**Hand-over: ventless hood, 4 ft size**

I visited a group that runs cafés and food counters in leased units. They want electric fryers, griddles and ovens where no duct can be cut through the building and nothing may hang from the ceiling. They need a free-standing ventless hood: it draws in fumes, cleans them and returns the air to the room. It must shield the building's walls behind and beside the appliances.

**Volume:** 300 a year.

**Site**
- Appliances on castors, together up to 1,100 mm wide and 900 mm deep. The hood must overhang their fronts by 150 mm or more.
- Space: 1,750 mm wide, 1,450 mm deep with doors shut, under a 3,050 mm ceiling.
- A 1.8 m cook must clear the front edge.
- Floors fall up to 20 mm across the footprint. A mop needs 100 mm underneath.
- At most 400 kg, ready to work.
- Single-phase 208 or 240 V, 5 A at most.

**Performance**
- 1,350 m³/h with clean filters.
- Recirculating-hood emissions to UL 710B; installation to NFPA 96.
- Its own fire suppression to UL 300, automatic and by hand. The hand release may need at most 356 mm of travel and 178 N.
- Appliances must not heat if a filter is missing, airflow is low or the suppression has fired.
- Some sites have a shelf over the roof. There a fitter must be able to turn the discharge to the front.

**Use**
- Hot, greasy air and daily caustic cleaning.
- Grease filters must be the stock 16 x 20 x 2 in size that their service contractor carries, at least 45° from horizontal.
- Staff wash the grease parts weekly, without tools.

**Maker:** a stainless catering-equipment shop. It bends at an inside radius of one sheet thickness and does not draw large panels in dies.

# The design

**What the site fixes**

The hood needs an open bay for rolling appliances, a machinery space above head height, and its own legs. Weight is the main structural load. On an uneven floor two diagonal legs can carry nearly everything: at an estimated 331 kg, shared evenly, that is 331 × 9.81 / 2 = 1,620 N on one leg. The air load is 1,350 m³/h, or 0.375 m³/s, through three stages of filters.

**Three walls that are also the frame**

A tube frame with separate skins would add joints that trap grease. I make each side wall a folded channel with a flat cover, 45 mm thick in all, and bolt two rear pans between them. The walls stand 1,364 mm apart. Their wide 1.2 mm inner skins would buckle at about 0.8 MPa, so I count only on the folded edges. One 44 mm flange under the worst leg load takes 1,620 N / (44 × 1.2 mm²) = 31 MPa, against a yield of about 205 MPa, so stiffness and handling set the sheet.

The wall sills are 2 mm thick, with 5 mm plates and weld nuts over the legs. The bought legs are rated at 900 kg each. Their feet travel 50.8 mm.

**Catching fumes at the front edge**

The opening behind the drip channel is 1.22 × 1.14 m. Spread over it, 0.375 m³/s moves at only 0.27 m/s, which a room draught can match. A deeper hood would use up the floor space, so I add an air curtain. Two 120 mm fans blow down a 34 mm slot behind the control panel. At an estimated 230 m³/h, the slot speed is 0.064 / (0.034 × 1.22) = 1.5 m/s. Sloping deflectors lead fumes from the walls to the narrower hood, 1,220 mm wide inside.

**Grease filters held by their own weight**

Two baffles fit across 1,220 mm; three would need 1,485 mm. They lean 30° from upright, with their faces turned down toward the cook. At the 45° limit, the 425 mm rack would reach 88 mm further forward.

Each 2.4 kg baffle rests behind a 12 mm lip. Its weight balances only 2.4 × 9.81 × sin 30° / (0.495 × 0.394) = 60 Pa of suction. Angles 8 mm behind it therefore catch it when the blower pulls harder. Grease drains to a sloping gutter and a lift-out cup. Fibre pre-filters hang behind the baffles in hooked cages.

**Fitting pack and blower into 415 mm**

The fine filter and carbon pack is 610 × 413 × 135 mm. Laid flat, it would leave 280 mm of the 415 mm machinery height, while the blower housing needs 383 mm. The pack therefore stands upright between the plenum behind the filters and the blower's inlet chamber, and slides out at the front.

A blower on the roof would reach 2,580 + 383 = 2,963 mm. With the feet right out, only about 60 mm would remain for its outlet. Inside, a 250 mm wheel is about the limit: the same housing scaled to a 280 mm wheel would be 429 mm high.

At a common motor's 1,600 rpm the wheel's tip speed is 20.9 m/s, and ρu² is about 525 Pa. I estimate only 1,270 m³/h at that pressure, 6 % short. The wheel therefore runs at 1,600 × 1,350 / 1,270 = 1,700 rpm, where ρu² is about 590 Pa. Its motor is electronically commutated, and can be set up to the wheel's limit of 1,800 rpm. The flow is still to be tested. The narrowest passage with the top outlet is the inlet ring's 202 mm bore, 320 cm².

**One outlet, two positions**

The standard outlet is a scoop on four roof studs, with a fire damper inside. It covers the blower's outlet window and so keeps the air from the front duct. For front discharge the scoop comes off, a cover takes its studs, and the damper moves into the duct with the same four screws. Making every hood discharge forward would avoid the swap, but the slots offer only 237 cm², and even without them the air must turn back to pass over the motor.

**Fire and interlocks**

Two 1.5 gal wet-chemical tanks each serve five flow numbers. Each feeds two appliance nozzles of flow number 2 and one inner nozzle of 1, so the six nozzles use both tanks fully. Heat detectors or a pull handle trip the release.

Five filter switches in series, an airflow switch and the release all act on the contactor that enables the appliances. The service door's switch stops them too. Separate lamps show when the pre-filters or the pack are clogged.

**Sheet, processes and bought parts**

Nearly all made pieces are 304 stainless, which stands caustic cleaning. Polycarbonate and aluminium don't, so the overlay, rocker, indicator lamps, mesh filter and floodlight housings must change to materials rated for the cleaner. Most made pieces are 1.2 mm, laser cut and folded; the stiffener, corner brackets, motor side and blower foot are 2.5 mm. The service door is 430, because its magnetic catches need a magnetic sheet. Welded body parts are passivated.

At 300 a year, dies are worth having only for small forms: the louvres and the zinc badge. The slotted panel is turret punched with standard tools, and the inlet ring is spun. Motor, wheel, fans, filters, damper, legs, pipes, suppression units and electrical controls are bought.

**Order of assembly**

1. Weld the side walls, bolt them to the rear panels and fit the legs.
2. Weld the hood body, lift it on and bolt it down.
3. Fit switches and fans. Slide in the blower on its foot, then fit the inlet ring and front duct.
4. Fit controls, tanks and pipes, and wire them.
5. Fit the doors, pack and control panel, then the covers, pull station and scoop.
6. Put in cages, baffles and cup.

**Check against the brief**

- **Appliances: met.** There is 1,220 mm between the housings. Behind the drip channel, 240 mm of overhang remains over a 900 mm appliance.
- **Walls and heat: covered, but heat not shown.** Sheet stands behind and beside the appliances from 178 mm up. Temperatures at the building's walls, the lights and the pack must be measured; if the single rear skin lets too much through, it needs a second one.
- **Space: met.** It is 1,576 mm wide over pull box and screw heads, 1,316 mm deep over handle and cable gland, and at most 2,787 mm high with the feet out.
- **Headroom: met.** The front edge is at 1,880 mm, and at 1,854 mm with the feet right in.
- **Floor: met.** From the normal height the feet go at least 23 mm in and 25 mm out. At least 129 mm stays clear underneath.
- **Mass: met by estimate,** 316 kg plus 15 kg of agent; to be weighed.
- **Supply: met by estimate, to be measured.** The wheel takes up to 370 W at 1,600 rpm, and so 370 × (1,800 / 1,600)³ = 527 W at its limit; the motor is rated at 550 W. At an assumed 75 % efficiency, and with 100 W for the rest, that is about 830 W, or 4.4 A at 208 V and a power factor of 0.9. The motor has power-factor correction, without which it could draw over 5 A.
- **Airflow: not shown, to be tested.** At 1,700 rpm the estimate only just reaches the need: 1,270 × 1,700 / 1,600 = 1,350 m³/h. The wheel's limit of 1,800 rpm leaves only 6 % for errors in the estimate, so a flow test must confirm the airflow. If it falls short even there, the filters or passages must be given less resistance.
- **Filters: size and angle met, tool-free washing missed for one part.** The rack takes the stock size at 60° from horizontal. Baffles and cup lift out without tools. The curtain's mesh filter sits behind a door with screwdriver latches, and must be made removable from outside.
- **UL 710B, UL 300 and NFPA 96: to be tested and inspected.**
- **Hand release:** travel met at 40 mm; force to be tested.
- **Interlocks: provided,** their trip points to be tested.
- **Front discharge: the conversion is there, but the airflow is missed.** I estimate about 1,000 m³/h at 1,600 rpm, and so 1,060 m³/h at 1,700 rpm. The airflow switch would then sit close to its trip point, so the hood might shut down even with clean filters, and filters would last a shorter time. The pre-filter and pack switches also need resetting. Even at 1,800 rpm it would be only 1,000 × 1,800 / 1,600 = 1,125 m³/h. An open bar grille must replace the slots, and the duct must be widened toward the blower, with a larger damper of its own: the air turns back into a rear window of only 224 × 138 mm, or 309 cm². The flow probe is in the way there and must move, and whether the width gained is enough has to be worked out. Front discharge should not be offered before these changes and a flow test. The model still lacks all these changes.

One more weak spot is the curtain's intake. By estimate only about half its air comes through the louvres and their mesh filter; the rest enters through gaps round the door and vent panel, and can carry grease to the controls. Those gaps need gaskets, and the louvres enough extra area for the full flow, which is still to be worked out.

design.py (build123d, millimetres) builds the pieces and their assembly, and ends with product, the parts list, where each made piece names the folder of its shop programs. Its other words: bodies: what moves as one, the first standing still; joins: how the copies of a body hold; joints: a tree, each at 0 in the pose drawn; stops: copies that meet at the end of a range; cables: drawn only; order: each copy with the way it comes from, and how far; show: about six seconds of the product at work; yearly: how many are made in a year; spec: the ratings, loads, sizes and flows of such a product. Part 1 of 4:

FILE: design.py
"""Ventless hood for electric cooking appliances, 4 ft model. Large single sheets are drawn where they stand."""
import math
from itertools import pairwise

from build123d import *


# Sheet, bent at an inside radius of one thickness
T = 1.2
PLATE = 2.5
LIP = 22  # return lips and rivet flanges
SCREW_EDGE = 12
CLEAR, WIDE, PILOT = 4.5, 5.5, 3.3  # for No. 8 screws; WIDE where bends or welds lie between the holes
BOLT_HOLE, RIVET_HOLE, CLINCH_HOLE = 7, 3.45, 5.4
FIT = 0.3  # each side of what slides in between two walls; its screws draw the flanges up
WASHER, LOCK_WASHER = 0.5, 0.9  # a wave washer and a split one, pressed flat
SEAL_D, SEAL_PITCH, SEAL_HOLE = 21.3, 1.81, 22  # 1/2 NPT
PIPE_SEAL_D, PIPE_SEAL_AF, PIPE_SEAL_HOLE = 28.6, 36, 29  # 1-1/8-18
GROMMET_HOLE = 30

# Outside
HALF, DEPTH, TOP = 727, 1270, 2616
SKIN = HALF - T  # under the covers
INNER = 610  # half the width between the side housings
EDGE = 1880
REAR = 1219
WALL_X, WALL_Y, WALL_BOTTOM, WALL_TOP = 682, 178, 178, 1746
DEFLECTOR_H = 120
STIFFENER_HALF, STIFFENER_H = 560, 25
CHANNEL_Y, LINE_X = 358, 694  # the pull line rises there
PULL_Y, PULL_Z, PULL_W, PULL_H, PULL_D = 284, 1236, 117, 132, 106
PULL_TRAVEL = 40

# Legs, bought
LEG_X, LEG_YS = 704, (222, 1226)
LEG_D, LEG_L, LEG_STUD = 41, 133, 22
LEG_TAPER_D, LEG_TAPER_L = 35, 7
LEG_THREAD, LEG_PITCH = 12.7, 25.4 / 13  # 1/2-13 UNC
LEG_SHORT, LEG_LONG = 6 * 25.4, 8 * 25.4  # with the foot turned right in, and right out
SILL_T, LEG_PLATE, LEG_HOLE, LEG_NUT_AF, LEG_NUT_H = 2, 5, 13.5, 19, 11  # what their studs screw into
FOOT_D, FOOT_AF, FOOT_HEX, FOOT_CHAMFER = 32, 28, 15, 2
FOOT_L, FOOT_TAP = 92, 76

# Front
RAIL_Z, RAIL_D = 2579, 25
SILL, VENT_Z, SPLIT = 2163, 2346, -30
DOOR_D, DOOR_GAP, DOOR_TOP = 20, 5, 2577
LATCH_PLAY, STOP_Y, STOP_Z, STOP_H = 0.5, 18.5, 2290, 20  # the electrical door lies between its stops and its cams
DOOR_TILT = 10  # unlatched, it leans so far out on its hooks
PIVOT_X, PIVOT_Y, PIVOT_D, PIVOT_HOLE, BUSH_HOLE, BUSH_FLANGE = 588, 9, 5, 5.5, 7, 1  # the service door's hidden pivots
DOOR_SWING = 138
BAY_X = (SPLIT - INNER) / 2
SLOT_L, SLOT_W, SLOT_PITCH, SLOT_RISE, SLOT_ROWS = 50, 6.5, 53, 10, 20
GRILLE_X, GRILLE_Z = -479, 2461
LOUVRE_L, LOUVRE_W, LOUVRE_H = 104, 21, 8
LOUVRE_PITCH, LOUVRE_RISE, LOUVRE_Z = 108, 29, 2233  # of the middle row's mouth
MESH_L, MESH_H, MESH_D = 544, 92, 10  # the filter behind the louvres
LATCH_SPAN, LATCH_Z, LATCH_HOLE, LATCH_FLATS = 412, 2302, 19.2, 16.2
HANDLE_L, HANDLE_H, HANDLE_W, HANDLE_T, HANDLE_Z = 142, 32, 14, 4, 2227
HANDLE_SPAN, HANDLE_TAP = 128, 7
DOOR_X = (SPLIT + DOOR_GAP + INNER) / 2
PANEL_D, FILM = 34, 0.5
LAMP_X, LAMP_PITCH, LAMP_Z, LAMP_BACK = -436, 76, 2086, 13
ROCKER_X, ROCKER_CUT = -512, (37, 21)
BADGE_X, BADGE_Z, BADGE_T, BADGE_OVAL, BADGE_BEVEL = 516, 2090, 4, 2, 1.5
BADGE_SIZE = (60, 42)  # of its oval
BADGE_WALL, BADGE_RIM, BADGE_DRAFT = 2, 4, 3

# Roof
ROOF, ROOF_STEP = 2580, 178
UNDER_ROOF = ROOF - T
SCOOP_X, SCOOP_W, SCOOP_TOP = -189, 232, 2759
SCOOP_NOSE, SCOOP_SLOPE, SCOOP_FRONT, SCOOP_BACK = 425, 590, 665, 874
SCOOP_KNEE, SCOOP_RIM = 2632, 16
SCOOP_FLOOR, SCOOP_R = 2368, 190
SCOOP_STUD_D, SCOOP_STUD_X, SCOOP_STUD_YS = 5, 130, (486, 842)
COVER_W, COVER_L, COVER_Z = 290, 464, 2300  # the roof cover, and where it is kept
DAMPER_W, DAMPER_L, DAMPER_H, DAMPER_RIM = 229, 203, 120, 12  # 9 x 8 in
DAMPER_PIVOT, DAMPER_SEAT = 30, 8
HATCH = [(316, 68), (577, 68), (577, 423), (424, 423), (316, 236)]

# Liner and partitions
DECK = 2164
CURTAIN_Y, CURTAIN_SLOT, STEP_Y, STEP_Z = 52, 34, 682, 2355
CEILING = [(CURTAIN_Y, 2020), (STEP_Y, 2150)]
DRIP_W, DRIP_H = 25, 15
FRAME_Y, BULKHEAD, DISCHARGE_Y = 55, 430, 877
FAN_Y, SHELF = 425, 2350
BLOWER_X, PACK_X, PACK_BACK = -70, 36, 665
PACK_RIM, PACK_SEAL, PACK_GAP = 25, 9, 6
TANK_WALL = [(181, FRAME_Y), (298, FRAME_Y), (298, 243), (415, 443), (INNER, 443)]
DUCT_X, DUCT_W, DUCT_Y = -483, SCOOP_W, 24
DUCT_FLOOR = [(3, 2372), (160, 2372), (195, 2425), (BULKHEAD, 2425)]  # clear of the damper's blade, either way round
LEVER, LEVER_CUT = 3, (14, 30)  # how far a position switch's pressed lever stands out, and the switch's cut-out
JAMB_Y = 23
WIREWAY_Z, WIREWAY_HALF = 1900, 30
STAND = 12  # height of the component plate and the sensor tray

# Filter bank; its y runs up the slope and its z faces the cook
BANK_Y, BANK_Z, LEAN = 1096, 2035, 30
RACK_H, RACK_D, RACK_LIP = 425, 139, 12
BAFFLE_W, BAFFLE_H, BAFFLE_D, BAFFLE_PITCH = 495, 394, 44, 76  # the 16 x 20 in size
BAFFLE_DRAINS, BAFFLE_TILT, SIDE_PLAY, SWITCH_Y = (-152, 0, 152), 7.6, 2, 120
BAFFLE_SWITCH_Y = BAFFLE_H - 12  # in the upper track, above the cages' way in and out
RETAINER_L, RETAINER_SHORT, RETAINER_LONG, TRACK_PLAY = 490, 15, 45, 8
BAFFLE_ARC = (360, -150)  # centre of a baffle's swing into its tracks
PAD_H, PAD_D = 343, 44  # the 14 x 20 x 2 in size
CAGE_Y, CAGE_H, CAGE_D = 5, 348, 47.5
WINDOWS = ((40, 180), (200, 330))
HOOK_YS, HOOK_H, HOOK_L, HOOK_DROP = (70, 290), 24, 22, 14
GUTTER_Z, GUTTER_FALL, DRAIN_Y = 1960, 0.6, 1160
CUP_W, CUP_L, CUP_H, CUP_RIM = 108, 176, 65, 11  # Gastronorm 1/9
CUP_X, CUP_DROP, CUP_PLAY, CUP_TRAVEL, CUP_STOP = -530, 11, 1.5, 25, 6

# Blower; its z is the shaft and its origin lies on the blower wall
WHEEL_Y, WHEEL_Z = 250, 2345
WHEEL_R, WHEEL_EYE, WHEEL_L, WHEEL_BACK, BLADES = 125, 101, 184, -210, 32
BELL_R, BELL_L, BELL_FLANGE, THROAT = 20, 24, 150, WHEEL_EYE + 3  # the inlet ring ends 3 short of the wheel
SCROLL_W, TONGUE = 225, 30
MOUTH, OUTLET_FOAM = 176, 6
SCROLL = [(MOUTH, 215), (-184, 215), (-184, -156), (138, -156), (138, TONGUE), (MOUTH, TONGUE)]
SCROLL_RADII = (200, 168, 145)
SHAFT, HUB_D, HUB_L = 15.875, 32, 28  # 5/8 in shaft
MOTOR_D, MOTOR_L, MOTOR_STUD_R, SPACER = 140, 150, 60, 11
RUNNER_X, RUNNER_YS, RUNNER_W, RUNNER_H = BLOWER_X - SCROLL_W - PLATE, (45, 415), 26, 48
PROBE_HOLE, PROBE_FLATS = 12, 10.4
FAN_SIDE, FAN_T, FAN_PITCH, FAN_BORE = 120, 38, 105, 115

# Fire suppression
PIPE_D, PIPE_WALL, PIPE_PITCH, PIPE_THREAD = 17.2, 2.3, 1.41, 10  # 3/8 NPT, schedule 40; the taper threads are drawn parallel
PIPE_INCHES = {"Short nipple": 3, "Tank nipple": 5, "Nipple": 9.5, "Branch pipe": 12, "Plenum pipe": 18, "Drop pipe": 18.5, "Bank pipe": 19.5,
               "Feed pipe": 24, "Cross pipe": 26.75}  # bought with both ends threaded
TEE, COUPLING = 25, 30
SPAN = {name: 25.4 * inches + 2 * (TEE - PIPE_THREAD) for name, inches in PIPE_INCHES.items()}  # from fitting to fitting
FEED_X, FEED_DIP = 2.5 * SPAN["Nipple"], 51
NOZZLE_DIP, NOZZLE_SWIVEL = 7, 17  # aim the pack nozzle at the middle of the pack's dirty face
WELL_D, WELL_WALL = 50.8, 1.5
TANK_D, TANK_YS, VALVE_Z = 170, (163, 335), 2520
TANK_X = INNER - TANK_D / 2
VALVE = FEED_X - SPAN["Tank nipple"] + TEE - TANK_X
STRAP_W, STRAP_NOTCH = 24, 8

RIGHT, LEFT, BACK, FRONT = Vector(1, 0, 0), Vector(-1, 0, 0), Vector(0, 1, 0), Vector(0, -1, 0)
UP, DOWN = Vector(0, 0, 1), Vector(0, 0, -1)
ON = (Align.CENTER, Align.CENTER, Align.MIN)
UNDER = (Align.CENTER, Align.CENTER, Align.MAX)
FLIP = Rot(180, 0, 0)


def sin(degrees):
    return math.sin(math.radians(degrees))


def cos(degrees):
    return math.cos(math.radians(degrees))


def row(first, last, count):
    return [first + (last - first) * k / (count - 1) for k in range(count)]


def at(x, y, z, way=UP):
    """A place whose z points that way."""
    return Plane((x, y, z), BACK if way.X else RIGHT, way).location


def both_sides(x, points, way=RIGHT):
    """Places at (y, z) on the right, then their mirror images on the left."""
    return [at(s * x, y, z, Vector(s * way.X, way.Y, way.Z)) for s in (1, -1) for y, z in points]


def behind(places, grip):
    """Places for the nuts on the far side of a stack."""
    return [place * Pos(0, 0, -grip) * FLIP for place in places]


def ceiling(x, y):
    """A place on the liner's sloping ceiling, facing down."""
    (y0, z0), (y1, z1) = CEILING
    return at(x, y, z0 + (y - y0) * (z1 - z0) / (y1 - y0), Vector(0, z1 - z0, y0 - y1))


def pipe_from(fitting, way):
    """The place of a pipe that is screwed into the fitting at that point."""
    return Plane(fitting + way * (TEE - PIPE_THREAD), z_dir=way).location


# Frames of the units
BANK = Pos(0, BANK_Y, BANK_Z) * Rot(90 + LEAN, 0, 0)
SLOPE, FACING = Plane(BANK).y_dir, Plane(BANK).z_dir
BLOWER = at(BLOWER_X, WHEEL_Y, WHEEL_Z, RIGHT)
INLET_RING = BLOWER * Pos(0, 0, 2 * T - BELL_L)
PULL = at(HALF + PULL_W / 2, PULL_Y, PULL_Z, FRONT)
DAMPER = Pos(SCOOP_X, (SCOOP_FRONT + SCOOP_BACK) / 2, SCOOP_TOP - 150)
FRONT_DAMPER = at(DUCT_X, DUCT_Y + DAMPER_H, DUCT_FLOOR[0][1] + T + FIT + DAMPER_L / 2, FRONT)  # its seat for front discharge
STOWED_COVER = at(0, REAR + T, COVER_Z, BACK) * Rot(0, 0, 90)
SIDES = [Pos(0, (WALL_Y + DEPTH) / 2, 0) * Rot(0, 0, turn) * Pos(0, -(WALL_Y + DEPTH) / 2, 0) for turn in (0, 180)]  # a right rail, turned round, serves the left side
BOARD = at(-INNER - T - STAND, 290, 2410, LEFT) * Rot(0, 0, 180)
TRAY = Pos(-460, 225, DECK + STAND)
FILTER_XS = [s * (T / 2 + SIDE_PLAY + BAFFLE_W / 2) for s in (-1, 1)]
CHEEK_X = FILTER_XS[1] + BAFFLE_W / 2 + LEVER
FILTERS = [BANK * Pos(x, 0, 0) for x in FILTER_XS]
RETAINERS = [place * Pos(0, y, -BAFFLE_D - TRACK_PLAY) * Rot(turn, 0, 0) for place in FILTERS for y, turn in ((0, 0), (RACK_H, -90))]
JAMB = Pos(SPLIT, JAMB_Y, (DECK + UNDER_ROOF) / 2)
DEFLECTORS = [Pos(s * WALL_X, (WALL_Y + REAR) / 2, WALL_TOP) * Rot(0, 0, 90 - s * 90) for s in (1, -1)]
SCOOP_FLANGES = [Pos(SCOOP_X, sum(SCOOP_STUD_YS) / 2, ROOF) * Rot(0, 0, turn) * Pos(SCOOP_W / 2, 0, 0) for turn in (0, 180)]
DRAIN = Pos(CUP_X, DRAIN_Y, GUTTER_Z) * Rot(0, -GUTTER_FALL, 0)
CUP = DRAIN * Pos(0, REAR - DRAIN_Y - CUP_L / 2 - 4, -CUP_DROP)
CUP_RAILS = [CUP * Pos(0, -CUP_TRAVEL / 2, 0) * Rot(0, 0, turn) for turn in (0, 180)]
DOOR_STOPS = [Pos(x, STOP_Y, STOP_Z) * Rot(0, turn, 0) for x, turn in ((-INNER, 0), (SPLIT, 180))]
DOOR_HEEL = Pos(0, 2 * T, SILL + 2 * T)  # the electrical door tilts about it
LEG_SEATS = [(s * LEG_X, y, PLATE if y > REAR else 0) for s in (1, -1) for y in LEG_YS]  # rear legs clamp the corner brackets
STRAP_HALF = (TANK_YS[1] - TANK_YS[0] + TANK_D) / 2
STRAPS = [Pos(INNER, sum(TANK_YS) / 2, z) for z in (2270, 2400)]

# Each tank feeds two appliance nozzles and an inner one: the front tank the right pair and a nozzle that sprays along the bank, between baffles
# and pre-filters; the rear tank the left pair and one that sprays forward onto the pack. The inner ones are reached with the filters out
DIP, AIM = Vector(0, cos(FEED_DIP), -sin(FEED_DIP)), Vector(0, -cos(NOZZLE_DIP), -sin(NOZZLE_DIP))
RISE = RIGHT.cross(DIP)
FRONT_FEED, REAR_FEED = [Vector(FEED_X, y, VALVE_Z) for y in TANK_YS]
RIGHT_LINE, FORK = FRONT_FEED + DIP * SPAN["Feed pipe"], REAR_FEED + BACK * SPAN["Branch pipe"]
KNEE, CROSS_LINE = RIGHT_LINE + DIP * SPAN["Short nipple"], FORK + DOWN * SPAN["Drop pipe"]
BANK_LINE, PACK_LINE = KNEE + RISE * SPAN["Bank pipe"], FORK + BACK * SPAN["Plenum pipe"]
JOG = CROSS_LINE + LEFT * SPAN["Cross pipe"]
LEFT_LINE = JOG + FRONT * SPAN["Short nipple"]
RIGHT_PAIR = [RIGHT_LINE + LEFT * SPAN["Nipple"] * k for k in (1, 2)]
LEFT_PAIR = [LEFT_LINE + LEFT * (SPAN["Short nipple"] + SPAN["Nipple"] * k) for k in (0, 1)]
TEES = [Pos(point) * FLIP for point in (RIGHT_PAIR[0], *LEFT_PAIR)] + [Plane(RIGHT_LINE, DIP, LEFT).location, Plane(FORK, BACK, DOWN).location]
ELBOWS = [Plane(*ports).location for ports in ((FRONT_FEED, LEFT, DIP), (KNEE, RISE, -DIP), (REAR_FEED, LEFT, BACK), (PACK_LINE, LEFT, FRONT),
                                              (BANK_LINE, LEFT, -RISE), (PACK_LINE + LEFT * SPAN["Nipple"], RIGHT, AIM), (CROSS_LINE, LEFT, UP),
                                              (JOG, RIGHT, FRONT), (LEFT_LINE, LEFT, BACK), (RIGHT_PAIR[1], RIGHT, DOWN))]
NIPPLES = [pipe_from(point, LEFT) for point in (RIGHT_LINE, RIGHT_PAIR[0], *LEFT_PAIR, PACK_LINE)]
SHORT_NIPPLES = [pipe_from(RIGHT_LINE, DIP), pipe_from(BANK_LINE, LEFT), pipe_from(JOG, FRONT), pipe_from(LEFT_LINE, LEFT)]
BANK_COUPLING = at(FEED_X - SPAN["Short nipple"] + TEE, BANK_LINE.Y, BANK_LINE.Z, LEFT)
NOZZLES = [fitting * Pos(0, 0, TEE) for fitting in (*TEES[:3], ELBOWS[9])]
WELL = at(CHEEK_X, BANK_LINE.Y, BANK_LINE.Z, RIGHT)

WALL_BOLT_ZS = row(WALL_BOTTOM + 60, WALL_TOP - 60, 5)
SEAM_BOLTS = [at(T, REAR + 19, z, RIGHT) for z in WALL_BOLT_ZS] + both_sides(WALL_X + T, [(REAR + 19, z) for z in WALL_BOLT_ZS])
REAR_BOLT_XS = (90, 290, WALL_X - 290, WALL_X - 90)
BACK_BOLTS = [at(s * x, REAR + 26, WALL_TOP + T) for s in (1, -1) for x in REAR_BOLT_XS[::3]]
HOUSING_BOLTS = both_sides(LEG_X - 4, [(y, WALL_TOP + T) for y in row(WALL_Y + 100, DEPTH - 100, 4)], UP)
BASE_BOLTS = [at(s * x, REAR + 26, WALL_BOTTOM - PLATE, DOWN) for s in (1, -1) for x in REAR_BOLT_XS]
BASE_BOLTS += both_sides(LEG_X, [(1160, WALL_BOTTOM - PLATE)], DOWN)
HOOD_COVER_SCREWS = both_sides(HALF, [
    *[(y, TOP - SCREW_EDGE) for y in row(38, DEPTH - 38, 7)],
    *[(SCREW_EDGE, z) for z in row(TOP - 42, EDGE + 52, 4)],
    *[(DEPTH - SCREW_EDGE, z) for z in row(TOP - 42, WALL_TOP + 42, 5)],
    *[(y, WALL_TOP + SCREW_EDGE) for y in row(WALL_Y + 38, DEPTH - 38, 6)],
    *[(WALL_Y * f, EDGE + 15 - (EDGE - WALL_TOP) * f) for f in (0.15, 0.9)]])
WALL_COVER_SCREWS = both_sides(HALF, [
    *[(y, z) for z, count in ((WALL_TOP - SCREW_EDGE, 6), (WALL_BOTTOM + SCREW_EDGE, 3))
      for y in row(WALL_Y + 51, DEPTH - 51, count)],
    *[(y, z) for y in (WALL_Y + SCREW_EDGE, DEPTH - SCREW_EDGE) for z in row(WALL_BOTTOM + 51, WALL_TOP - 51, 8)]])
BOX_COVER = BOARD * Pos(0, 0, HALF - INNER - T - STAND)
BOX_SCREWS = [BOX_COVER * Pos(s * x, r * y, T) for x, y in ((115, 123), (192, 85)) for s in (1, -1) for r in (1, -1)]
HATCH_SCREWS = [at(x, y, TOP + T) for x, y in ((326, 116), (370, 78), (522, 78), (567, 116), (567, 372), (522, 413), (406, 372), (335, 249))]
DEFLECTOR_HOLES = [at(T, y, z, RIGHT) for y in (-430, 0, 430) for z in (-32, -72)]
DEFLECTOR_SCREWS = [place * hole for place in DEFLECTORS for hole in DEFLECTOR_HOLES]
PANEL_SCREWS = both_sides(INNER + T, [(26, 1940), (26, 2110)])
VENT_SCREWS = [at(x, 40, z, way) for x, way in ((SPLIT + T, RIGHT), (-INNER - T, LEFT)) for z in (2400, 2550)]
DUCT_SCREWS = [at(DUCT_X + x, y, ROOF) for x in (-78, 78) for y in (209, 351)]
SCOOP_SCREWS = [at(SCOOP_X + x, y, SCOOP_TOP - 8, way) for y, way in ((SCOOP_FRONT, FRONT), (SCOOP_BACK, BACK)) for x in (-102, 102)]
DAMPER_HOLES = [at(way.X * SCOOP_W / 2, y, 15, way) for way in (RIGHT, LEFT) for y in (-77, 77)]
DAMPER_SCREWS = [DAMPER * hole for hole in DAMPER_HOLES]
BLOWER_SCREWS = [BLOWER * Rot(0, 0, turn) * Pos(BELL_FLANGE - 10, 0, 2 * T) for turn in (60, 130, 200, 270)]
RUNNER_SCREWS = [at(RUNNER_X - 16, y + s * 20, DECK + PLATE) for y, s in zip(RUNNER_YS, (1, -1))]
STRAP_HOLE = at(-T, -STRAP_HALF - 13, 0, LEFT)
STRAP_SCREWS = [place * STRAP_HOLE for place in STRAPS]
STATION_HOLES = [Pos(x, y, 4) for x in (-29, 29) for y in (-30, 30)]
BOARD_SCREWS = [BOARD * Pos(x, y, T - STAND) for x in (-150, 120) for y in (-107, 107)]
TRAY_SCREWS = [TRAY * Pos(x, y, T - STAND) for x in (-110, 110) for y in (-147, 147)]
LEFT_RIVETS = [at(x, BULKHEAD + 11, ROOF) for x in row(-576, -348, 3)]
LEFT_RIVETS += [at(x, DISCHARGE_Y + 12, ROOF) for x in (*row(-585, -357, 3), -243, -129)]
LEFT_RIVETS += [at(BLOWER_X + 13, y, ROOF) for y in (90, 362)]
RIGHT_RIVETS = [at(x, y, TOP) for x, y in ((192, 66), (263, 66), (287, 88), (287, 158), (287, 228), (298, 265),
                                           (347, 349), (396, 432), (428, 454), (507, 454), (586, 454))]
SCOOP_STUDS = [at(SCOOP_X + s * SCOOP_STUD_X, y, UNDER_ROOF) for s in (1, -1) for y in SCOOP_STUD_YS]
COVER_HOLES = [Pos(s * SCOOP_STUD_X, y - (BULKHEAD + SCOOP_BACK) / 2, 0) for s in (1, -1) for y in SCOOP_STUD_YS]
COVER_STUDS = [STOWED_COVER * hole * Pos(0, 0, -T) for hole in COVER_HOLES]
PULL_STUDS = [at(SKIN, PULL_Y + y, PULL_Z + s * (PULL_H / 2 - 7), RIGHT) for y in (20, PULL_D - 10) for s in (1, -1)]
WIREWAY_STUDS = [at(x, REAR, WIREWAY_Z + s * (WIREWAY_HALF + 11), BACK) for x in (-450, 450) for s in (1, -1)]
DOOR_PEGS = [at(BAY_X + x, 11, SILL + T, DOWN) for x in (-200, 200)]
PIVOT_PINS = [at(PIVOT_X, PIVOT_Y, SILL + BUSH_FLANGE + T, DOWN), at(PIVOT_X, PIVOT_Y, DOOR_TOP - T)]
PIVOT_BUSHES = [at(PIVOT_X, PIVOT_Y, SILL), at(PIVOT_X, PIVOT_Y, RAIL_Z, DOWN)]
EARTH_STUDS = [BOARD * Pos(-150, 0, -T), at(-INNER, 520, 2410, LEFT), TRAY * Pos(0, -45, -T),  # plate, body, tray, panel, door
               at(LAMP_X + LAMP_PITCH / 2, LAMP_BACK - T, LAMP_Z, BACK), at(1 - INNER, 10, 2200, RIGHT)]
HANDLE = at(DOOR_X, 0, HANDLE_Z, FRONT)

HANDLE_HOLES = [Pos(s * HANDLE_SPAN / 2, 0, 0) for s in (1, -1)]
HANDLE_SCREWS = behind([HANDLE * hole for hole in HANDLE_HOLES], T)
MOTOR_STUDS = [Rot(0, 0, 45 + 90 * k) * Pos(MOTOR_STUD_R, 0, 0) for k in range(4)]
HUB_HOLE = at(HUB_D / 2, 0, T + HUB_L / 2, RIGHT)
FAN_HOLES = [Pos(s * FAN_PITCH / 2, s * FAN_PITCH / 2, 0) for s in (1, -1)]

# Bought units
LATCHES = [at(BAY_X + s * LATCH_SPAN / 2, 0, LATCH_Z, FRONT) for s in (-1, 1)]
ROCKER = at(ROCKER_X, -FILM, LAMP_Z, FRONT) * Rot(0, 0, 90)
LAMPS = [at(LAMP_X + k * LAMP_PITCH, LAMP_BACK - T, LAMP_Z, FRONT) for k in range(5)]

FANS = [at(x, FAN_Y, 2255, FRONT) for x in (-530, -400)]
FAN_SEATS = [fan * hole for fan in FANS for hole in FAN_HOLES]
WASHERS = [seat * Pos(0, 0, FAN_T) for seat in FAN_SEATS] + BLOWER_SCREWS
CLINCH_NUTS = behind(FAN_SEATS, T) + behind(BLOWER_SCREWS, 3 * T) + behind(STRAP_SCREWS, 2 * T)
LIGHTS = [ceiling(x, 220) for x in (-400, 0, 400)]
DETECTORS = [ceiling(x, 440) for x in (-300, 0, 300)] + [at(x, REAR, WIREWAY_Z, FRONT) for x in (-300, 0, 300)]
CHEEK_SWITCHES = [at(-way.X * CHEEK_X, y, z, way) * Rot(0, 0, turn) for way in (LEFT, RIGHT)  # a baffle's lever points up the slope, a pre-filter's to the back
                  for y, z, turn in ((BAFFLE_SWITCH_Y, -BAFFLE_D / 2, -90), (SWITCH_Y, CAGE_D / 2 - RACK_D, 90 + 90 * way.X))]
JAMB_HOLES = [at(20, 0, z, FRONT) for z in (-130, 130, 0)]
CATCHES = [JAMB * hole for hole in JAMB_HOLES[:2]]
PACK_SWITCH = at(22, FRAME_Y, 2210, FRONT)
SWITCHES = [BANK * place for place in CHEEK_SWITCHES] + [PACK_SWITCH, JAMB * JAMB_HOLES[2]]
MOTOR = BLOWER * Pos(0, 0, -SCROLL_W - PLATE - SPACER)
PROBE = Pos(150, 120, -SCROLL_W - PLATE) * FLIP  # across the scroll's outlet
SEALS = [at(INNER, line.Y, line.Z, LEFT) for line in (FRONT_FEED, REAR_FEED, RIGHT_LINE, PACK_LINE, BANK_LINE, CROSS_LINE)]
SEALS += [at(-INNER, LEFT_LINE.Y, LEFT_LINE.Z, RIGHT)]
GLAND = at(-660, DEPTH, 2410, BACK)
TAPS = [at(BLOWER_X, 390, 2230, LEFT), *[at(-INNER - T, y, 2530, LEFT) for y in (1030, 1000)], at(-690, DEPTH - T, 2250, FRONT)]  # suction, plenum (two), room
PULLEYS = [at(SKIN - T, CHANNEL_Y, PULL_Z, RIGHT), at(HALF + T, CHANNEL_Y, PULL_Z, LEFT) * Rot(0, 0, 90)]  # screwed together through channel, cover and box

# Controls: place, body size and number of tabs; each is screwed down by two feet
CONTROLS = {
    "Terminal block": (BOARD * Pos(-85, -65, 0), (116, 36, 24), 8),
    "Fuse block": (BOARD * Pos(-148, 54, 0) * Rot(0, 0, 90), (40, 36, 40), 4),
    "Contactor": (BOARD * Pos(-55, 45, 0), (90, 64, 70), 8),
    "Light transformer": (BOARD * Pos(65, 45, 0), (60, 56, 56), 5),
    "Fire transformer": (BOARD * Pos(38, -50, 0), (60, 56, 56), 5),
    "Filter relay": (BOARD * Pos(145, 45, 0) * Rot(0, 0, 90), (50, 36, 44), 5),
    "Fire relay": (BOARD * Pos(145, -45, 0) * Rot(0, 0, 90), (50, 36, 44), 4),
    "Reset relay": (BOARD * Pos(105, -45, 0) * Rot(0, 0, 90), (50, 36, 44), 6),
    "Pre-filter sensor": (TRAY * Pos(-65, -90, 0), (76, 76, 40), 2),
    "Pack sensor": (TRAY * Pos(65, -90, 0), (76, 76, 40), 2),
    "Curtain sensor": (TRAY * Pos(-65, 0, 0), (76, 76, 40), 2),
    "Airflow sensor": (TRAY * Pos(65, 0, 0), (76, 76, 40), 2),
    "Timer": (TRAY * Pos(-65, 90, 0), (60, 50, 30), 6),
    "Buzzer": (TRAY * Pos(65, 90, 0), (36, 26, 24), 2),
    "Release": (at(TANK_WALL[1][0], 150, 2492, RIGHT), (130, 180, 80), 8),  # beside the tanks, behind the service door
}
ON_BOARD, ON_TRAY = list(CONTROLS)[:8], list(CONTROLS)[8:-1]
FOOT_REACH, CONTROL_FOOT = 8, 2
CONTROL_FEET = [place * Pos(s * (size[0] / 2 + FOOT_REACH), 0, CONTROL_FOOT) for place, size, _ in CONTROLS.values() for s in (1, -1)]
CONTROL_SCREWS, RELEASE_NUTS = CONTROL_FEET[:-2], CONTROL_FEET[-2:]
BOARD_FEET, TRAY_FEET = CONTROL_SCREWS[:2 * len(ON_BOARD)], CONTROL_SCREWS[2 * len(ON_BOARD):]
RELEASE_STUDS = [place * Pos(0, 0, -CONTROL_FOOT - T) for place in RELEASE_NUTS]
RELEASE, (_, RELEASE_H, RELEASE_D), _ = CONTROLS["Release"]
CARTRIDGE_SEAT = Pos(0, -RELEASE_H / 2, RELEASE_D / 2) * Rot(90, 0, 0)

# Rows of tabs for fully insulated push-on sleeves: where the row stands on its part, and how many.
# The switches have moulded leads instead, which leave by short boots
TAB_PITCH, TAB_L = 8, 8
TABS = {name: (Pos(0, 0, size[2]), count) for name, (_, size, count) in CONTROLS.items()} | {
    "Rocker": (Pos(0, 0, -17) * FLIP, 5), "Lamp": (Pos(0, 0, -30) * FLIP, 2), "Switch": (Pos(0, 0, -9) * FLIP, 2),
    "Light": (Pos(0, 0, -25) * FLIP, 2), "Detector": (Pos(0, 0, -18) * FLIP, 2), "Fan": (Pos(0, -64, FAN_T), 3),
    "Motor": (Pos(0, -35, -MOTOR_L) * FLIP, 5)}

# Wireways: each room, the room that it is reached from, and the grommet or gland between them, facing into it
ROOMS = {
    "bay": ("left", at(-INNER, 70, 2215, RIGHT)),
    "void": ("left", at(-INNER, 130, 2115, RIGHT)),
    "left cheek": ("left", BANK * at(-INNER, SWITCH_Y / 2, -RACK_D / 2, RIGHT)),
    "right": ("void", at(INNER + T, 190, 2115, RIGHT)),
    "right cheek": ("right", BANK * at(INNER, SWITCH_Y / 2, -RACK_D / 2, LEFT)),
    "rear": ("right", at(INNER, REAR + 25, WIREWAY_Z, LEFT)),
    "tanks": ("void", at(350, 85, DECK)),
    "suction": ("bay", at(BLOWER_X + T, 90, 2225, RIGHT)),
    "jamb": ("suction", at(-5, FRAME_Y, 2300, FRONT)),
}
LINE_GROMMET = at(INNER, 204, 2556, LEFT)
GROMMETS = [LINE_GROMMET] + [ROOMS[room][1] for room in ("bay", "void", "right", "rear", "tanks")]
GROMMETS += behind([ROOMS[f"{side} cheek"][1] for side in ("left", "right")], T)  # these two are filled with silicone round their wires
WIRE_GLANDS = [ROOMS[room][1] for room in ("suction", "jamb")]  # they seal the blower's suction side


# ---- Sheet-metal features ----

def corners(x0, y0, x1, y1):
    """Anticlockwise; the edges are bottom, right, top, left."""
    return [(x0, y0), (x1, y0), (x1, y1), (x0, y1)]


def section(points, t=T, radii=None):
    """Section of a bent sheet that lies to the left of the line through the points."""
    line = [Vector(p) for p in points]
    lefts = [UP.cross(b - a).normalized() for a, b in pairwise(line)]
    other = [p + (a + b) * t / (1 + a.dot(b)) for p, a, b in zip(line, lefts[:1] + lefts, lefts + lefts[-1:])]
    with BuildSketch() as sketch:
        Polygon(*line, *other[::-1], align=None)
        for k, (a, b) in enumerate(pairwise(lefts), 1):
            inside, outside = (other[k], line[k]) if a.cross(b).Z > 0 else (line[k], other[k])
            radius = radii[k - 1] if radii else t
            fillet(sketch.vertices().sort_by_distance(inside)[0], radius)
            fillet(sketch.vertices().sort_by_distance(outside)[0], radius + t)
    return sketch.sketch


def profile(plane, points, length, t=T, radii=None):
    """Extrudes a bent section from the plane."""
    extrude(plane * section(points, t, radii), length, dir=plane.z_dir)


def plate(plane, outline, t=T):
    """Extrudes a flat sheet from the plane."""
    extrude(plane * Face(Wire.make_polygon(outline)), t, dir=plane.z_dir)


def block(x0, y0, z0, x1, y1, z1, mode=Mode.ADD):
    with Locations(((x0 + x1) / 2, (y0 + y1) / 2, (z0 + z1) / 2)):
        Box(abs(x1 - x0), abs(y1 - y0), abs(z1 - z0), mode=mode)


def holes(places, d, depth=3):
    with Locations(*places):
        Hole(d / 2, depth)


def pan(plane, outline, heights, lip=0, t=T, shut=True):
    """A sheet on the plane with a flange of the given height at each edge (negative: behind the plane), and return lips.

    The lips are mitred where they meet, and cut back for a rail at an edge that has no flange."""
    points = [Vector(p) for p in outline]
    ways = [(b - a).normalized() for a, b in pairwise(points + points[:1])]
    bends = [2 * t if height else 0 for height in heights]
    base = [p + (ways[k] * bends[k - 1] - ways[k - 1] * bends[k]) / ways[k - 1].cross(ways[k]).Z for k, p in enumerate(points)]
    with BuildPart() as sheet:
        plate(Plane.XY, base, t)
        for k, way in enumerate(ways):
            if not heights[k]:
                continue
            height, length = abs(heights[k]), (base[(k + 1) % len(base)] - base[k]).length
            beside = (k - 1, (k + 1) % len(ways))
            turns = [way.get_angle(ways[n]) for n in beside]
            relief = [0.2 if heights[n] else round(2 * t * cos(turn) / sin(turn), 3) for n, turn in zip(beside, turns)]
            mitre = [math.tan(math.radians(turn) / 2) if heights[n] else 0 for n, turn in zip(beside, turns)]
            start, end = relief[0], length - relief[1]
            with BuildPart(mode=Mode.PRIVATE) as flange:  # along x, its outer face on y = 0
                profile(Plane.YZ.offset(start), [(lip, height)] * bool(lip) + [(0, height), (0, 0), (3 * t, 0)], end - start, t)
                if shut:  # the walls run on until their inner edges nearly meet; the weld that closes the corner is left out
                    reach = [t * m - r / 2 if m else -r for m, r in zip(mitre, relief)]
                    block(-reach[0], 0, 3 * t, length + reach[1], t, height - 3 * t * bool(lip))
                for x, slope in ((start, mitre[0]), (end, -mitre[1])):
                    if lip and slope:
                        cut = Wire.make_polygon([(x, 2 * t), (x + slope * (lip - t), lip + t), (x, lip + t)])
                        extrude(Pos(0, 0, height) * Face(cut), t, dir=DOWN, mode=Mode.SUBTRACT)
                    elif lip:
                        block(x - lip - FIT, 2 * t + 0.1, height - t, x + lip + FIT, lip + t, height, Mode.SUBTRACT)
            add(Plane(base[k] - UP.cross(way) * 2 * t, way, UP) * flange.part)
        if min(heights) < 0:
            mirror(about=Plane.XY, mode=Mode.REPLACE)
    add(plane * sheet.part)


def rail(x, y, z, inward, t=T):
    """A channel that closes a right wall or housing at height z, from its skin at x and its front at y; its lip takes the cover's screws."""
    line = [(x + T, z + inward * LIP), (x + T, z), (SKIN, z), (SKIN, z + inward * LIP)]
    ends = 2 * T + FIT
    profile(Plane.XZ.offset(ends - DEPTH), line[::inward], DEPTH - y - 2 * ends, t)
    block(x + T + 2 * t, y + T + FIT, z, SKIN - 2 * t, DEPTH - T - FIT, z + inward * t)


def turn_over(a, b, inward, way, width=LIP):
    """Bends a flange off a sheet between two reliefs; a-b is its outer corner, from which the sheet runs inward."""
    along = inward.cross(way)
    a, b = sorted((Vector(a), Vector(b)), key=along.dot)
    plane = Plane(a, inward, along)
    extrude(plane.offset(-T) * Face(Wire.make_polygon(corners(-2 * T, -T, 2.5 * T, 2 * T))), (b - a).length + 2 * T, dir=along, mode=Mode.SUBTRACT)
    profile(plane, [(0, width), (0, 0), (3 * T, 0)], (b - a).length)


def hat(half, height, foot):
    """Line of a top-hat section whose crown lies on 0."""
    return [(half + foot, T - height), (half, T - height), (half, 0), (-half, 0), (-half, T - height), (-half - foot, T - height)]


def oval(length, width):
    """An oval of four arcs."""
    a, b = length / 2, width / 2
    small = 0.8 * b
    large = ((a - small) ** 2 + b ** 2 - small ** 2) / (2 * (b - small))
    x, y = (a - small) * large / (large - small), (large - b) * small / (large - small)
    with BuildSketch() as sketch:
        with BuildLine():
            for s in (1, -1):
                ThreePointArc((s * x, -s * y), (s * a, 0), (s * x, s * y))
                ThreePointArc((s * x, s * y), (0, s * b), (-s * x, s * y))
        make_face()
    return sketch.sketch


def turned(*points):
    """Revolves an outline of (radius, z) about z."""
    revolve(Plane.XZ * Face(Wire.make_polygon(points)), Axis.Z)


def hexagon(flats, z0, z1):
    plate(Plane.XY.offset(z0), [(flats / 2 / cos(30) * cos(a), flats / 2 / cos(30) * sin(a)) for a in range(0, 360, 60)], z1 - z0)


# ---- Base ----

WALL_OUTLINE = corners(WALL_Y, WALL_BOTTOM, DEPTH, WALL_TOP)
LINE_HOLE, PULLEY_FLATS = at(LINE_X, CHANNEL_Y, WALL_TOP), 19


def make_right_wall():
    depth = SKIN - WALL_X
    with BuildPart() as wall:
        pan(Plane.YZ.offset(WALL_X), WALL_OUTLINE, [0, depth, 0, depth], LIP, shut=False)
        holes(WALL_COVER_SCREWS, PILOT)
        holes(DEFLECTOR_SCREWS, CLEAR)
        holes(SEAM_BOLTS, BOLT_HOLE, 5)
    return wall.part


def make_left_wall():
    return mirror(make_right_wall(), Plane.YZ)


def make_wall_head():
    """The hood is bolted down on it"""
    with BuildPart() as head:
        rail(WALL_X, WALL_Y, WALL_TOP, -1)
        holes(WALL_COVER_SCREWS, PILOT)
        holes(HOUSING_BOLTS, BOLT_HOLE)
        holes([LINE_HOLE], 10)
    return head.part


def make_wall_sill():
    """Thick, because the legs stand under it"""
    with BuildPart() as sill:
        rail(WALL_X, WALL_Y, WALL_BOTTOM, 1, SILL_T)
        holes(WALL_COVER_SCREWS, PILOT, 4)
        holes([side * bolt for side in SIDES for bolt in BASE_BOLTS[-2:]], BOLT_HOLE, 6)
        holes([at(LEG_X, y, WALL_BOTTOM) for y in LEG_YS], LEG_HOLE)
    return sill.part


def make_right_wall_cover():
    with BuildPart() as cover:
        plate(Plane.YZ.offset(SKIN), WALL_OUTLINE)
        holes(WALL_COVER_SCREWS, WIDE)
        holes(PULL_STUDS, 4)
        holes(PULLEYS[1:], SEAL_HOLE + 1)
    return cover.part


def make_left_wall_cover():
    with BuildPart() as cover:
        plate(Plane.YZ.offset(-HALF), WALL_OUTLINE)
        holes(WALL_COVER_SCREWS, WIDE)
    return cover.part


def make_wall_channel():
    """Stiffens the right wall behind the pull box, and carries a corner pulley"""
    with BuildPart() as channel:
        profile(Plane((SKIN, CHANNEL_Y, WALL_BOTTOM + 60), FRONT, UP), hat(34, SKIN - WALL_X - T, 16), 1400)
        with BuildSketch(Plane(PULLEYS[0])):
            Circle(SEAL_HOLE / 2)
            Rectangle(PULLEY_FLATS + 0.3, 2 * SEAL_HOLE, mode=Mode.INTERSECT)  # keeps the pulley upright
        extrude(amount=T, mode=Mode.SUBTRACT)
    return channel.part


def make_rear_panel():
    with BuildPart() as panel:
        pan(Plane.XZ, corners(0, WALL_BOTTOM, WALL_X, WALL_TOP), [REAR - DEPTH] * 4)
        holes([Pos(0, -REAR, 0) * bolt for bolt in SEAM_BOLTS + BACK_BOLTS + BASE_BOLTS if 0 < bolt.position.X <= WALL_X + T], BOLT_HOLE, 5)
    return panel.part


def make_stiffener():
    with BuildPart() as stiffener:
        profile(Plane.YZ.offset(-STIFFENER_HALF), [(DEPTH, WALL_BOTTOM), (REAR, WALL_BOTTOM), (REAR, WALL_BOTTOM - STIFFENER_H)], 2 * STIFFENER_HALF, PLATE)
        holes(BASE_BOLTS, BOLT_HOLE)
    return stiffener.part


def make_right_corner_bracket():
    start, toe = STIFFENER_HALF + 8, 1140
    with BuildPart() as bracket:
        outline = [(start, REAR), (WALL_X, REAR), (WALL_X, toe), (SKIN, toe), (SKIN, DEPTH), (start, DEPTH)]
        pan(Plane.XY.offset(WALL_BOTTOM), outline, [0, 0, 0, 0, -STIFFENER_H, 0], t=PLATE, shut=False)
        holes(BASE_BOLTS, BOLT_HOLE)
        holes([at(LEG_X, LEG_YS[1], WALL_BOTTOM)], 13.5)
    return bracket.part


def make_left_corner_bracket():
    return mirror(make_right_corner_bracket(), Plane.YZ)


def make_leg_plate():
    """Spreads a leg's load across the sill, and carries its nut"""
    with BuildPart() as leg_plate:
        with BuildSketch():
            RectangleRounded(30, 76, 3)
            Circle(LEG_HOLE / 2, mode=Mode.SUBTRACT)
        extrude(amount=LEG_PLATE)
    return leg_plate.part


DEFLECTOR = [(INNER - WALL_X, 0), (0, -DEFLECTOR_H), (0, 0)]


def make_deflector():
    with BuildPart() as deflector:
        top, tip, heel = map(Vector, DEFLECTOR)
        profile(Plane.XZ.offset((WALL_Y - REAR) / 2), [top + (tip - top).normalized() * T, tip, heel], REAR - WALL_Y)
        holes(DEFLECTOR_HOLES, PILOT)
    return deflector.part


def make_deflector_cap():
    with BuildPart() as cap:
        with BuildSketch(Plane.XZ):
            Polygon(*DEFLECTOR, align=None)
            offset(amount=-T, kind=Kind.INTERSECTION)
            fillet(vertices().sort_by(Axis.Y)[0], T)
        extrude(amount=T / 2, both=True)
    return cap.part


def make_pull_box():
    with BuildPart() as box:
        line = [(HALF, PULL_Y + PULL_D), (HALF, PULL_Y), (HALF + PULL_W, PULL_Y), (HALF + PULL_W, PULL_Y + PULL_D)]
        profile(Plane.XY.offset(PULL_Z - PULL_H / 2), line, PULL_H)
        holes(PULL_STUDS, CLEAR)
        holes(PULLEYS[1:], SEAL_HOLE + 1)
        holes([PULL], 40)
        holes([PULL * hole for hole in STATION_HOLES], PILOT, 6)
    return box.part


def make_pull_box_back():
    """Top and back; the box is open underneath, where pulley and line are fitted"""
    half, front, back = PULL_H / 2 - 14, PULL_Y + 2 * T, PULL_Y + PULL_D
    with BuildPart() as box:
        profile(Plane.YZ.offset(HALF + T), [(back, PULL_Z - half), (back, PULL_Z + half), (front, PULL_Z + half)], PULL_W - 2 * T)
    return box.part


# ---- Hood body ----

HOUSING_OUTLINE = [(WALL_Y, WALL_TOP), (DEPTH, WALL_TOP), (DEPTH, TOP), (0, TOP), (0, EDGE)]


def housing(side):
    depth = side * (SKIN - INNER)
    with BuildPart() as part:
        pan(Plane.YZ.offset(side * INNER), HOUSING_OUTLINE, [0, depth, 0, depth, depth], LIP)
        holes(HOOD_COVER_SCREWS + BOARD_SCREWS, PILOT, 4)
        holes(PANEL_SCREWS + VENT_SCREWS, WIDE)
        holes(STRAP_SCREWS, CLINCH_HOLE)
        with Locations(*[place * Pos(0, STRAP_HALF + T / 2, STRAP_NOTCH + 0.5) for place in STRAPS]):
            Box(6, 3, STRAP_W + 1, mode=Mode.SUBTRACT)  # the tank straps hook in there
        holes(EARTH_STUDS[1:2], 4)
        holes(SEALS, PIPE_SEAL_HOLE)
        holes([GLAND], SEAL_HOLE)
        holes(GROMMETS, GROMMET_HOLE)
        holes(TAPS, 6.5)
    return part.part


def make_right_housing():
    return housing(1)


def make_left_housing():
    return housing(-1)


def make_right_housing_top():
    with BuildPart() as top:
        rail(INNER, 0, TOP, -1)
        holes(HOOD_COVER_SCREWS, PILOT)
        holes([at(635, y, TOP) for y in (128, DEPTH - 128)], 16)
    return top.part


def make_left_housing_top():
    with BuildPart() as top:
        add(mirror(make_right_housing_top(), Plane.YZ, mode=Mode.PRIVATE))
        holes([at(-692, y, TOP) for y in (660, 812)], SEAL_HOLE)  # conduits for the cut-off and alarm circuits
    return top.part


def make_housing_sill():
    """Stands on the wall's head"""
    with BuildPart() as sill:
        rail(INNER, WALL_Y, WALL_TOP, 1)
        holes(HOOD_COVER_SCREWS, PILOT)
        holes(HOUSING_BOLTS, BOLT_HOLE)
        holes([LINE_HOLE], 10)
    return sill.part

def make_right_hood_cover():
    with BuildPart() as cover:
        plate(Plane.YZ.offset(SKIN), HOUSING_OUTLINE)
        holes(HOOD_COVER_SCREWS, WIDE)
    return cover.part


def make_left_hood_cover():
    with BuildPart() as cover:
        add(mirror(make_right_hood_cover(), Plane.YZ, mode=Mode.PRIVATE))
        with Locations(BOX_COVER):
            Box(364, 226, 4, mode=Mode.SUBTRACT)  # reaches the component plate
        holes(BOX_SCREWS, PILOT)
    return cover.part


def make_box_cover():
    """Over the component plate"""
    with BuildPart() as cover:
        with BuildSketch(Plane(BOX_COVER)):
            RectangleRounded(404, 266, 3)
        extrude(amount=T)
        holes(BOX_SCREWS, CLEAR)
    return cover.part

def make_hood_back():
    with BuildPart() as back:
        pan(Plane.XZ.offset(-REAR), corners(-INNER, WALL_TOP, INNER, TOP), [REAR - DEPTH] * 4)
        holes(BACK_BOLTS, BOLT_HOLE)
        holes(DETECTORS[3:], SEAL_HOLE)
        holes([ROOMS["rear"][1]], GROMMET_HOLE + 7)
        holes(WIREWAY_STUDS, 4)
        holes(COVER_STUDS, SCOOP_STUD_D)
    return back.part


def make_wireway():
    """Covers the lower detectors' terminals"""
    with BuildPart() as wireway:
        profile(Plane((3 - INNER, DEPTH, WIREWAY_Z), DOWN, RIGHT), hat(WIREWAY_HALF, DEPTH - REAR - T, 20), 2 * (INNER - 3))
        holes(WIREWAY_STUDS, WIDE)
    return wireway.part


def make_liner():
    """Ceiling of the cooking space, from the drip channel at its front edge to the lip that the baffles lean on"""
    drip = [(CURTAIN_Y + DRIP_W, EDGE + DRIP_H), (CURTAIN_Y + DRIP_W, EDGE + T), (CURTAIN_Y, EDGE + T)]
    lip = [(BANK_Y - up * sin(LEAN), BANK_Z + up * cos(LEAN)) for up in ((STEP_Z - BANK_Z) / cos(LEAN), RACK_H)]
    with BuildPart() as liner:
        profile(Plane.YZ.offset(-INNER), [*drip, *CEILING, (STEP_Y, STEP_Z), *lip], 2 * INNER)
        holes(LIGHTS, 40)
        holes(DETECTORS[:3], SEAL_HOLE)
    return liner.part


def filter_windows(x):
    for bottom, top in WINDOWS:
        with Locations((x, (bottom + top) / 2)):
            RectangleRounded(BAFFLE_W - 40, top - bottom, 3)


def make_filter_rack():
    """Lip, ledge and window wall of the filter bank"""
    line = [(RACK_H, T), (RACK_H, -RACK_D), (0, -RACK_D), (0, 0), (RACK_LIP, 0)]
    outer_hook = CHEEK_X - LEVER - T / 2
    with BuildPart() as rack:
        profile(Plane.YZ.offset(-INNER), line, 2 * INNER)
        with BuildSketch(Plane.XY.offset(-RACK_D)):
            for x in FILTER_XS:
                filter_windows(x)
            for x, width in ((-outer_hook, 7), (0, 12), (outer_hook, 7)):  # for the cages' hooks
                with Locations(*[(x, y) for y in HOOK_YS]):
                    Rectangle(width, HOOK_H + 2 * HOOK_DROP, align=(Align.CENTER, Align.MIN))
        extrude(amount=-T, mode=Mode.SUBTRACT)
        with Locations(*[(x + drain, 0, -6) for x in FILTER_XS for drain in BAFFLE_DRAINS]):
            Box(30, 8, 20, mode=Mode.SUBTRACT)  # drains under the baffles' own, through the vee between ledge and lip
    return rack.part


def cheek():
    """Closes the bank beside the filters, from ledge to top, and carries their switches"""
    with BuildPart() as part:
        profile(Plane.XZ.offset(-RACK_H), [(INNER, 0), (CHEEK_X, 0), (CHEEK_X, -RACK_D)], RACK_H)
        with Locations((INNER, 0, 0), (INNER, RACK_H, 0), (INNER, 0, -RACK_D - 2 * T), (INNER, RACK_H, -RACK_D - 2 * T)):
            Box(INNER, 2 * T, 6 * T, mode=Mode.SUBTRACT)  # clear of the rack's bends
        with Locations(*CHEEK_SWITCHES[:2]):
            Box(*LEVER_CUT, 6, mode=Mode.SUBTRACT)
    return part.part


def make_right_cheek():
    with BuildPart() as part:
        add(cheek())
        holes([BANK.inverse() * WELL], WELL_D + 0.4)
    return part.part


def make_left_cheek():
    return mirror(cheek(), Plane.YZ)


def make_nozzle_well():
    """Keeps the bank's nozzle out of the filters' way, and the fumes out of the cheek"""
    return ring(WELL_D - 2 * WELL_WALL, WELL_D, INNER - CHEEK_X)


def make_divider():
    """Keeps each filter on its own switch; the spray passes through its window"""
    with BuildPart() as divider:
        with BuildSketch(Plane.YZ):
            with Locations((RACK_H / 2, -RACK_D / 2)):
                RectangleRounded(RACK_H, RACK_D, 3)
                RectangleRounded(RACK_H - 60, RACK_D - 60, 3, mode=Mode.SUBTRACT)
        extrude(amount=T / 2, both=True)
    return divider.part


def make_retainer():
    """Rear wall of a baffle's track, which holds it against the suction. The short leg stands up from the ledge,
    and the long one hangs from the rack's top; grease runs round its ends"""
    with BuildPart() as retainer:
        profile(Plane.YZ.offset(-RETAINER_L / 2), [(RETAINER_SHORT, 0), (0, 0), (0, -RETAINER_LONG)], RETAINER_L)
    return retainer.part


def make_gutter():
    """Laps the rack's lip, collects what drains from the filters, and falls toward the cup"""
    up, wall = Plane(DRAIN).z_dir, (BANK * Pos(0, 0, 2 * T)).position
    way = up.cross(FACING).normalized()
    fold = DRAIN.position - BACK * (DRAIN.position - wall).dot(FACING) / FACING.Y
    with BuildPart() as gutter:
        profile(Plane(fold - way * INNER, up.cross(way), way), [(-120 * sin(LEAN), 120 * cos(LEAN)), (0, 0), (120, 0)], 4 * INNER)
        block(-INNER, 0, 0, INNER, REAR, TOP, Mode.INTERSECT)
        with Locations(BANK * Pos(0, RACK_LIP - 4, 0)):
            Box(4 * INNER, 200, 20, align=(Align.CENTER, Align.MIN, Align.CENTER), mode=Mode.SUBTRACT)
        holes([DRAIN], 20)
    return gutter.part


def make_cup_rail():
    """Under the gutter; it carries the whole length of the cup's rim, which is lifted over the tab at its end"""
    inside, wall, half = CUP_W / 2 - CUP_RIM + CUP_PLAY, CUP_W / 2 + CUP_PLAY, (CUP_L + CUP_TRAVEL) / 2 + T
    with BuildPart() as rail:
        profile(Plane.XZ.offset(8 - half), [(wall + 16, CUP_DROP), (wall, CUP_DROP), (wall, 0), (inside, 0)], 2 * (half - 8))
        profile(Plane.YZ.offset(inside), [(half, CUP_STOP), (half, 0), (-half, 0), (-half, CUP_STOP)], 8)
    return rail.part


def make_deck():
    """Floor of the machinery; the air curtain's air goes down through its window"""
    with BuildPart() as deck:
        profile(Plane.YZ.offset(-INNER), [(STEP_Y - T, DECK), (PANEL_D + 1, DECK), (PANEL_D + 1, DECK - 20)], 2 * INNER)
        block(20 - INNER, FAN_Y + 15, DECK - 5, BLOWER_X - 20, STEP_Y - 30, DECK + 5, Mode.SUBTRACT)
        holes(TRAY_SCREWS + RUNNER_SCREWS, PILOT, 4)
        holes([ROOMS["tanks"][1]], GROMMET_HOLE)
    return deck.part


def make_blower_wall():
    """Parts the suction side from the discharge side; its round hole is the blower's inlet"""
    with BuildPart() as wall:
        line = [(-INNER, DISCHARGE_Y), (BLOWER_X, DISCHARGE_Y), (BLOWER_X, FRAME_Y), (PACK_X + T, FRAME_Y)]
        profile(Plane.XY.offset(DECK), line, UNDER_ROOF - DECK)
        block(-INNER, STEP_Y - T, DECK, 0, DEPTH, STEP_Z + T, Mode.SUBTRACT)
        turn_over((BLOWER_X, FRAME_Y + 20, UNDER_ROOF), (BLOWER_X, SCOOP_NOSE, UNDER_ROOF), DOWN, RIGHT)
        turn_over((-INNER, DISCHARGE_Y, UNDER_ROOF), (BLOWER_X - 20, DISCHARGE_Y, UNDER_ROOF), DOWN, BACK)
        holes([BLOWER], 2 * (THROAT + BELL_R + 1))
        holes(BLOWER_SCREWS, CLEAR)
        holes(LEFT_RIVETS, RIVET_HOLE)
        holes(WIRE_GLANDS, SEAL_HOLE)
        with Locations(PACK_SWITCH):
            Box(*LEVER_CUT, 6, mode=Mode.SUBTRACT)
        holes(TAPS[:1], 6.5)
    return wall.part


def pack_window(x0, x1, grow=0, mode=Mode.SUBTRACT):
    rim = PACK_RIM - grow
    block(x0, FRAME_Y + rim, DECK + rim, x1, PACK_BACK - rim, UNDER_ROOF - rim, mode)


def make_pack_frame():
    """Carries the gasket that the guides, and the suction, press the pack against"""
    with BuildPart() as frame:
        profile(Plane.XY.offset(DECK), [(BLOWER_X + T, PACK_BACK), (PACK_X, PACK_BACK), (PACK_X, FRAME_Y + T)], UNDER_ROOF - DECK)
        pack_window(PACK_X - 5, PACK_X + 5)
    return frame.part


def make_pack_guide():
    """On the deck, in line with the right roof's deep flange"""
    with BuildPart() as guide:
        profile(Plane.XZ.offset(-PACK_BACK), [(ROOF_STEP, DECK + 20), (ROOF_STEP, DECK), (ROOF_STEP + LIP, DECK)], PACK_BACK - FRAME_Y - 10)
    return guide.part


def make_fan_wall():
    """Front and lid of the air curtain's chamber"""
    with BuildPart() as wall:
        profile(Plane.YZ.offset(-INNER), [(STEP_Y - T, SHELF), (FAN_Y, SHELF), (FAN_Y, DECK)], BLOWER_X + INNER)
        holes(FANS, FAN_BORE)
        holes(FAN_SEATS, CLINCH_HOLE)
    return wall.part


OUTLET = (BLOWER_X - SCROLL_W + 6, WHEEL_Z + TONGUE + 6, BLOWER_X - 8, WHEEL_Z + SCROLL[0][1] - 6)


def make_outlet_wall():
    """Between blower and scoop, with the front duct's window"""
    with BuildPart() as wall:
        plate(Plane.XZ.offset(-BULKHEAD - T), corners(-INNER, SHELF, BLOWER_X, UNDER_ROOF))
        turn_over((-INNER, BULKHEAD, UNDER_ROOF), (SCOOP_X - SCOOP_W / 2 - 10, BULKHEAD, UNDER_ROOF), DOWN, BACK)
        for x0, z0, x1, z1 in (OUTLET, (DUCT_X - DUCT_W / 2 + 4, DUCT_FLOOR[-1][1] + 4, DUCT_X + DUCT_W / 2 - 4, UNDER_ROOF - 12)):
            block(x0, BULKHEAD - 1, z0, x1, BULKHEAD + 3, z1, Mode.SUBTRACT)
        holes(LEFT_RIVETS, RIVET_HOLE)
    return wall.part


def make_tank_wall():
    """Keeps the fumes out of the tank bay"""
    with BuildPart() as wall:
        profile(Plane.XY.offset(DECK), TANK_WALL, TOP - T - DECK)
        for (a, b), start, end in zip(pairwise(TANK_WALL), (0, 10, 8, 4), (26, 4, 4, 12)):
            a, b = Vector(*a, TOP - T), Vector(*b, TOP - T)
            way = (b - a).normalized()
            turn_over(a + way * start, b - way * end, DOWN, UP.cross(way))
        block(INNER - 3, 0, ROOF - 1, INNER, DEPTH, TOP, Mode.SUBTRACT)
        holes(RIGHT_RIVETS, RIVET_HOLE)
        holes(RELEASE_STUDS, 4)
    return wall.part
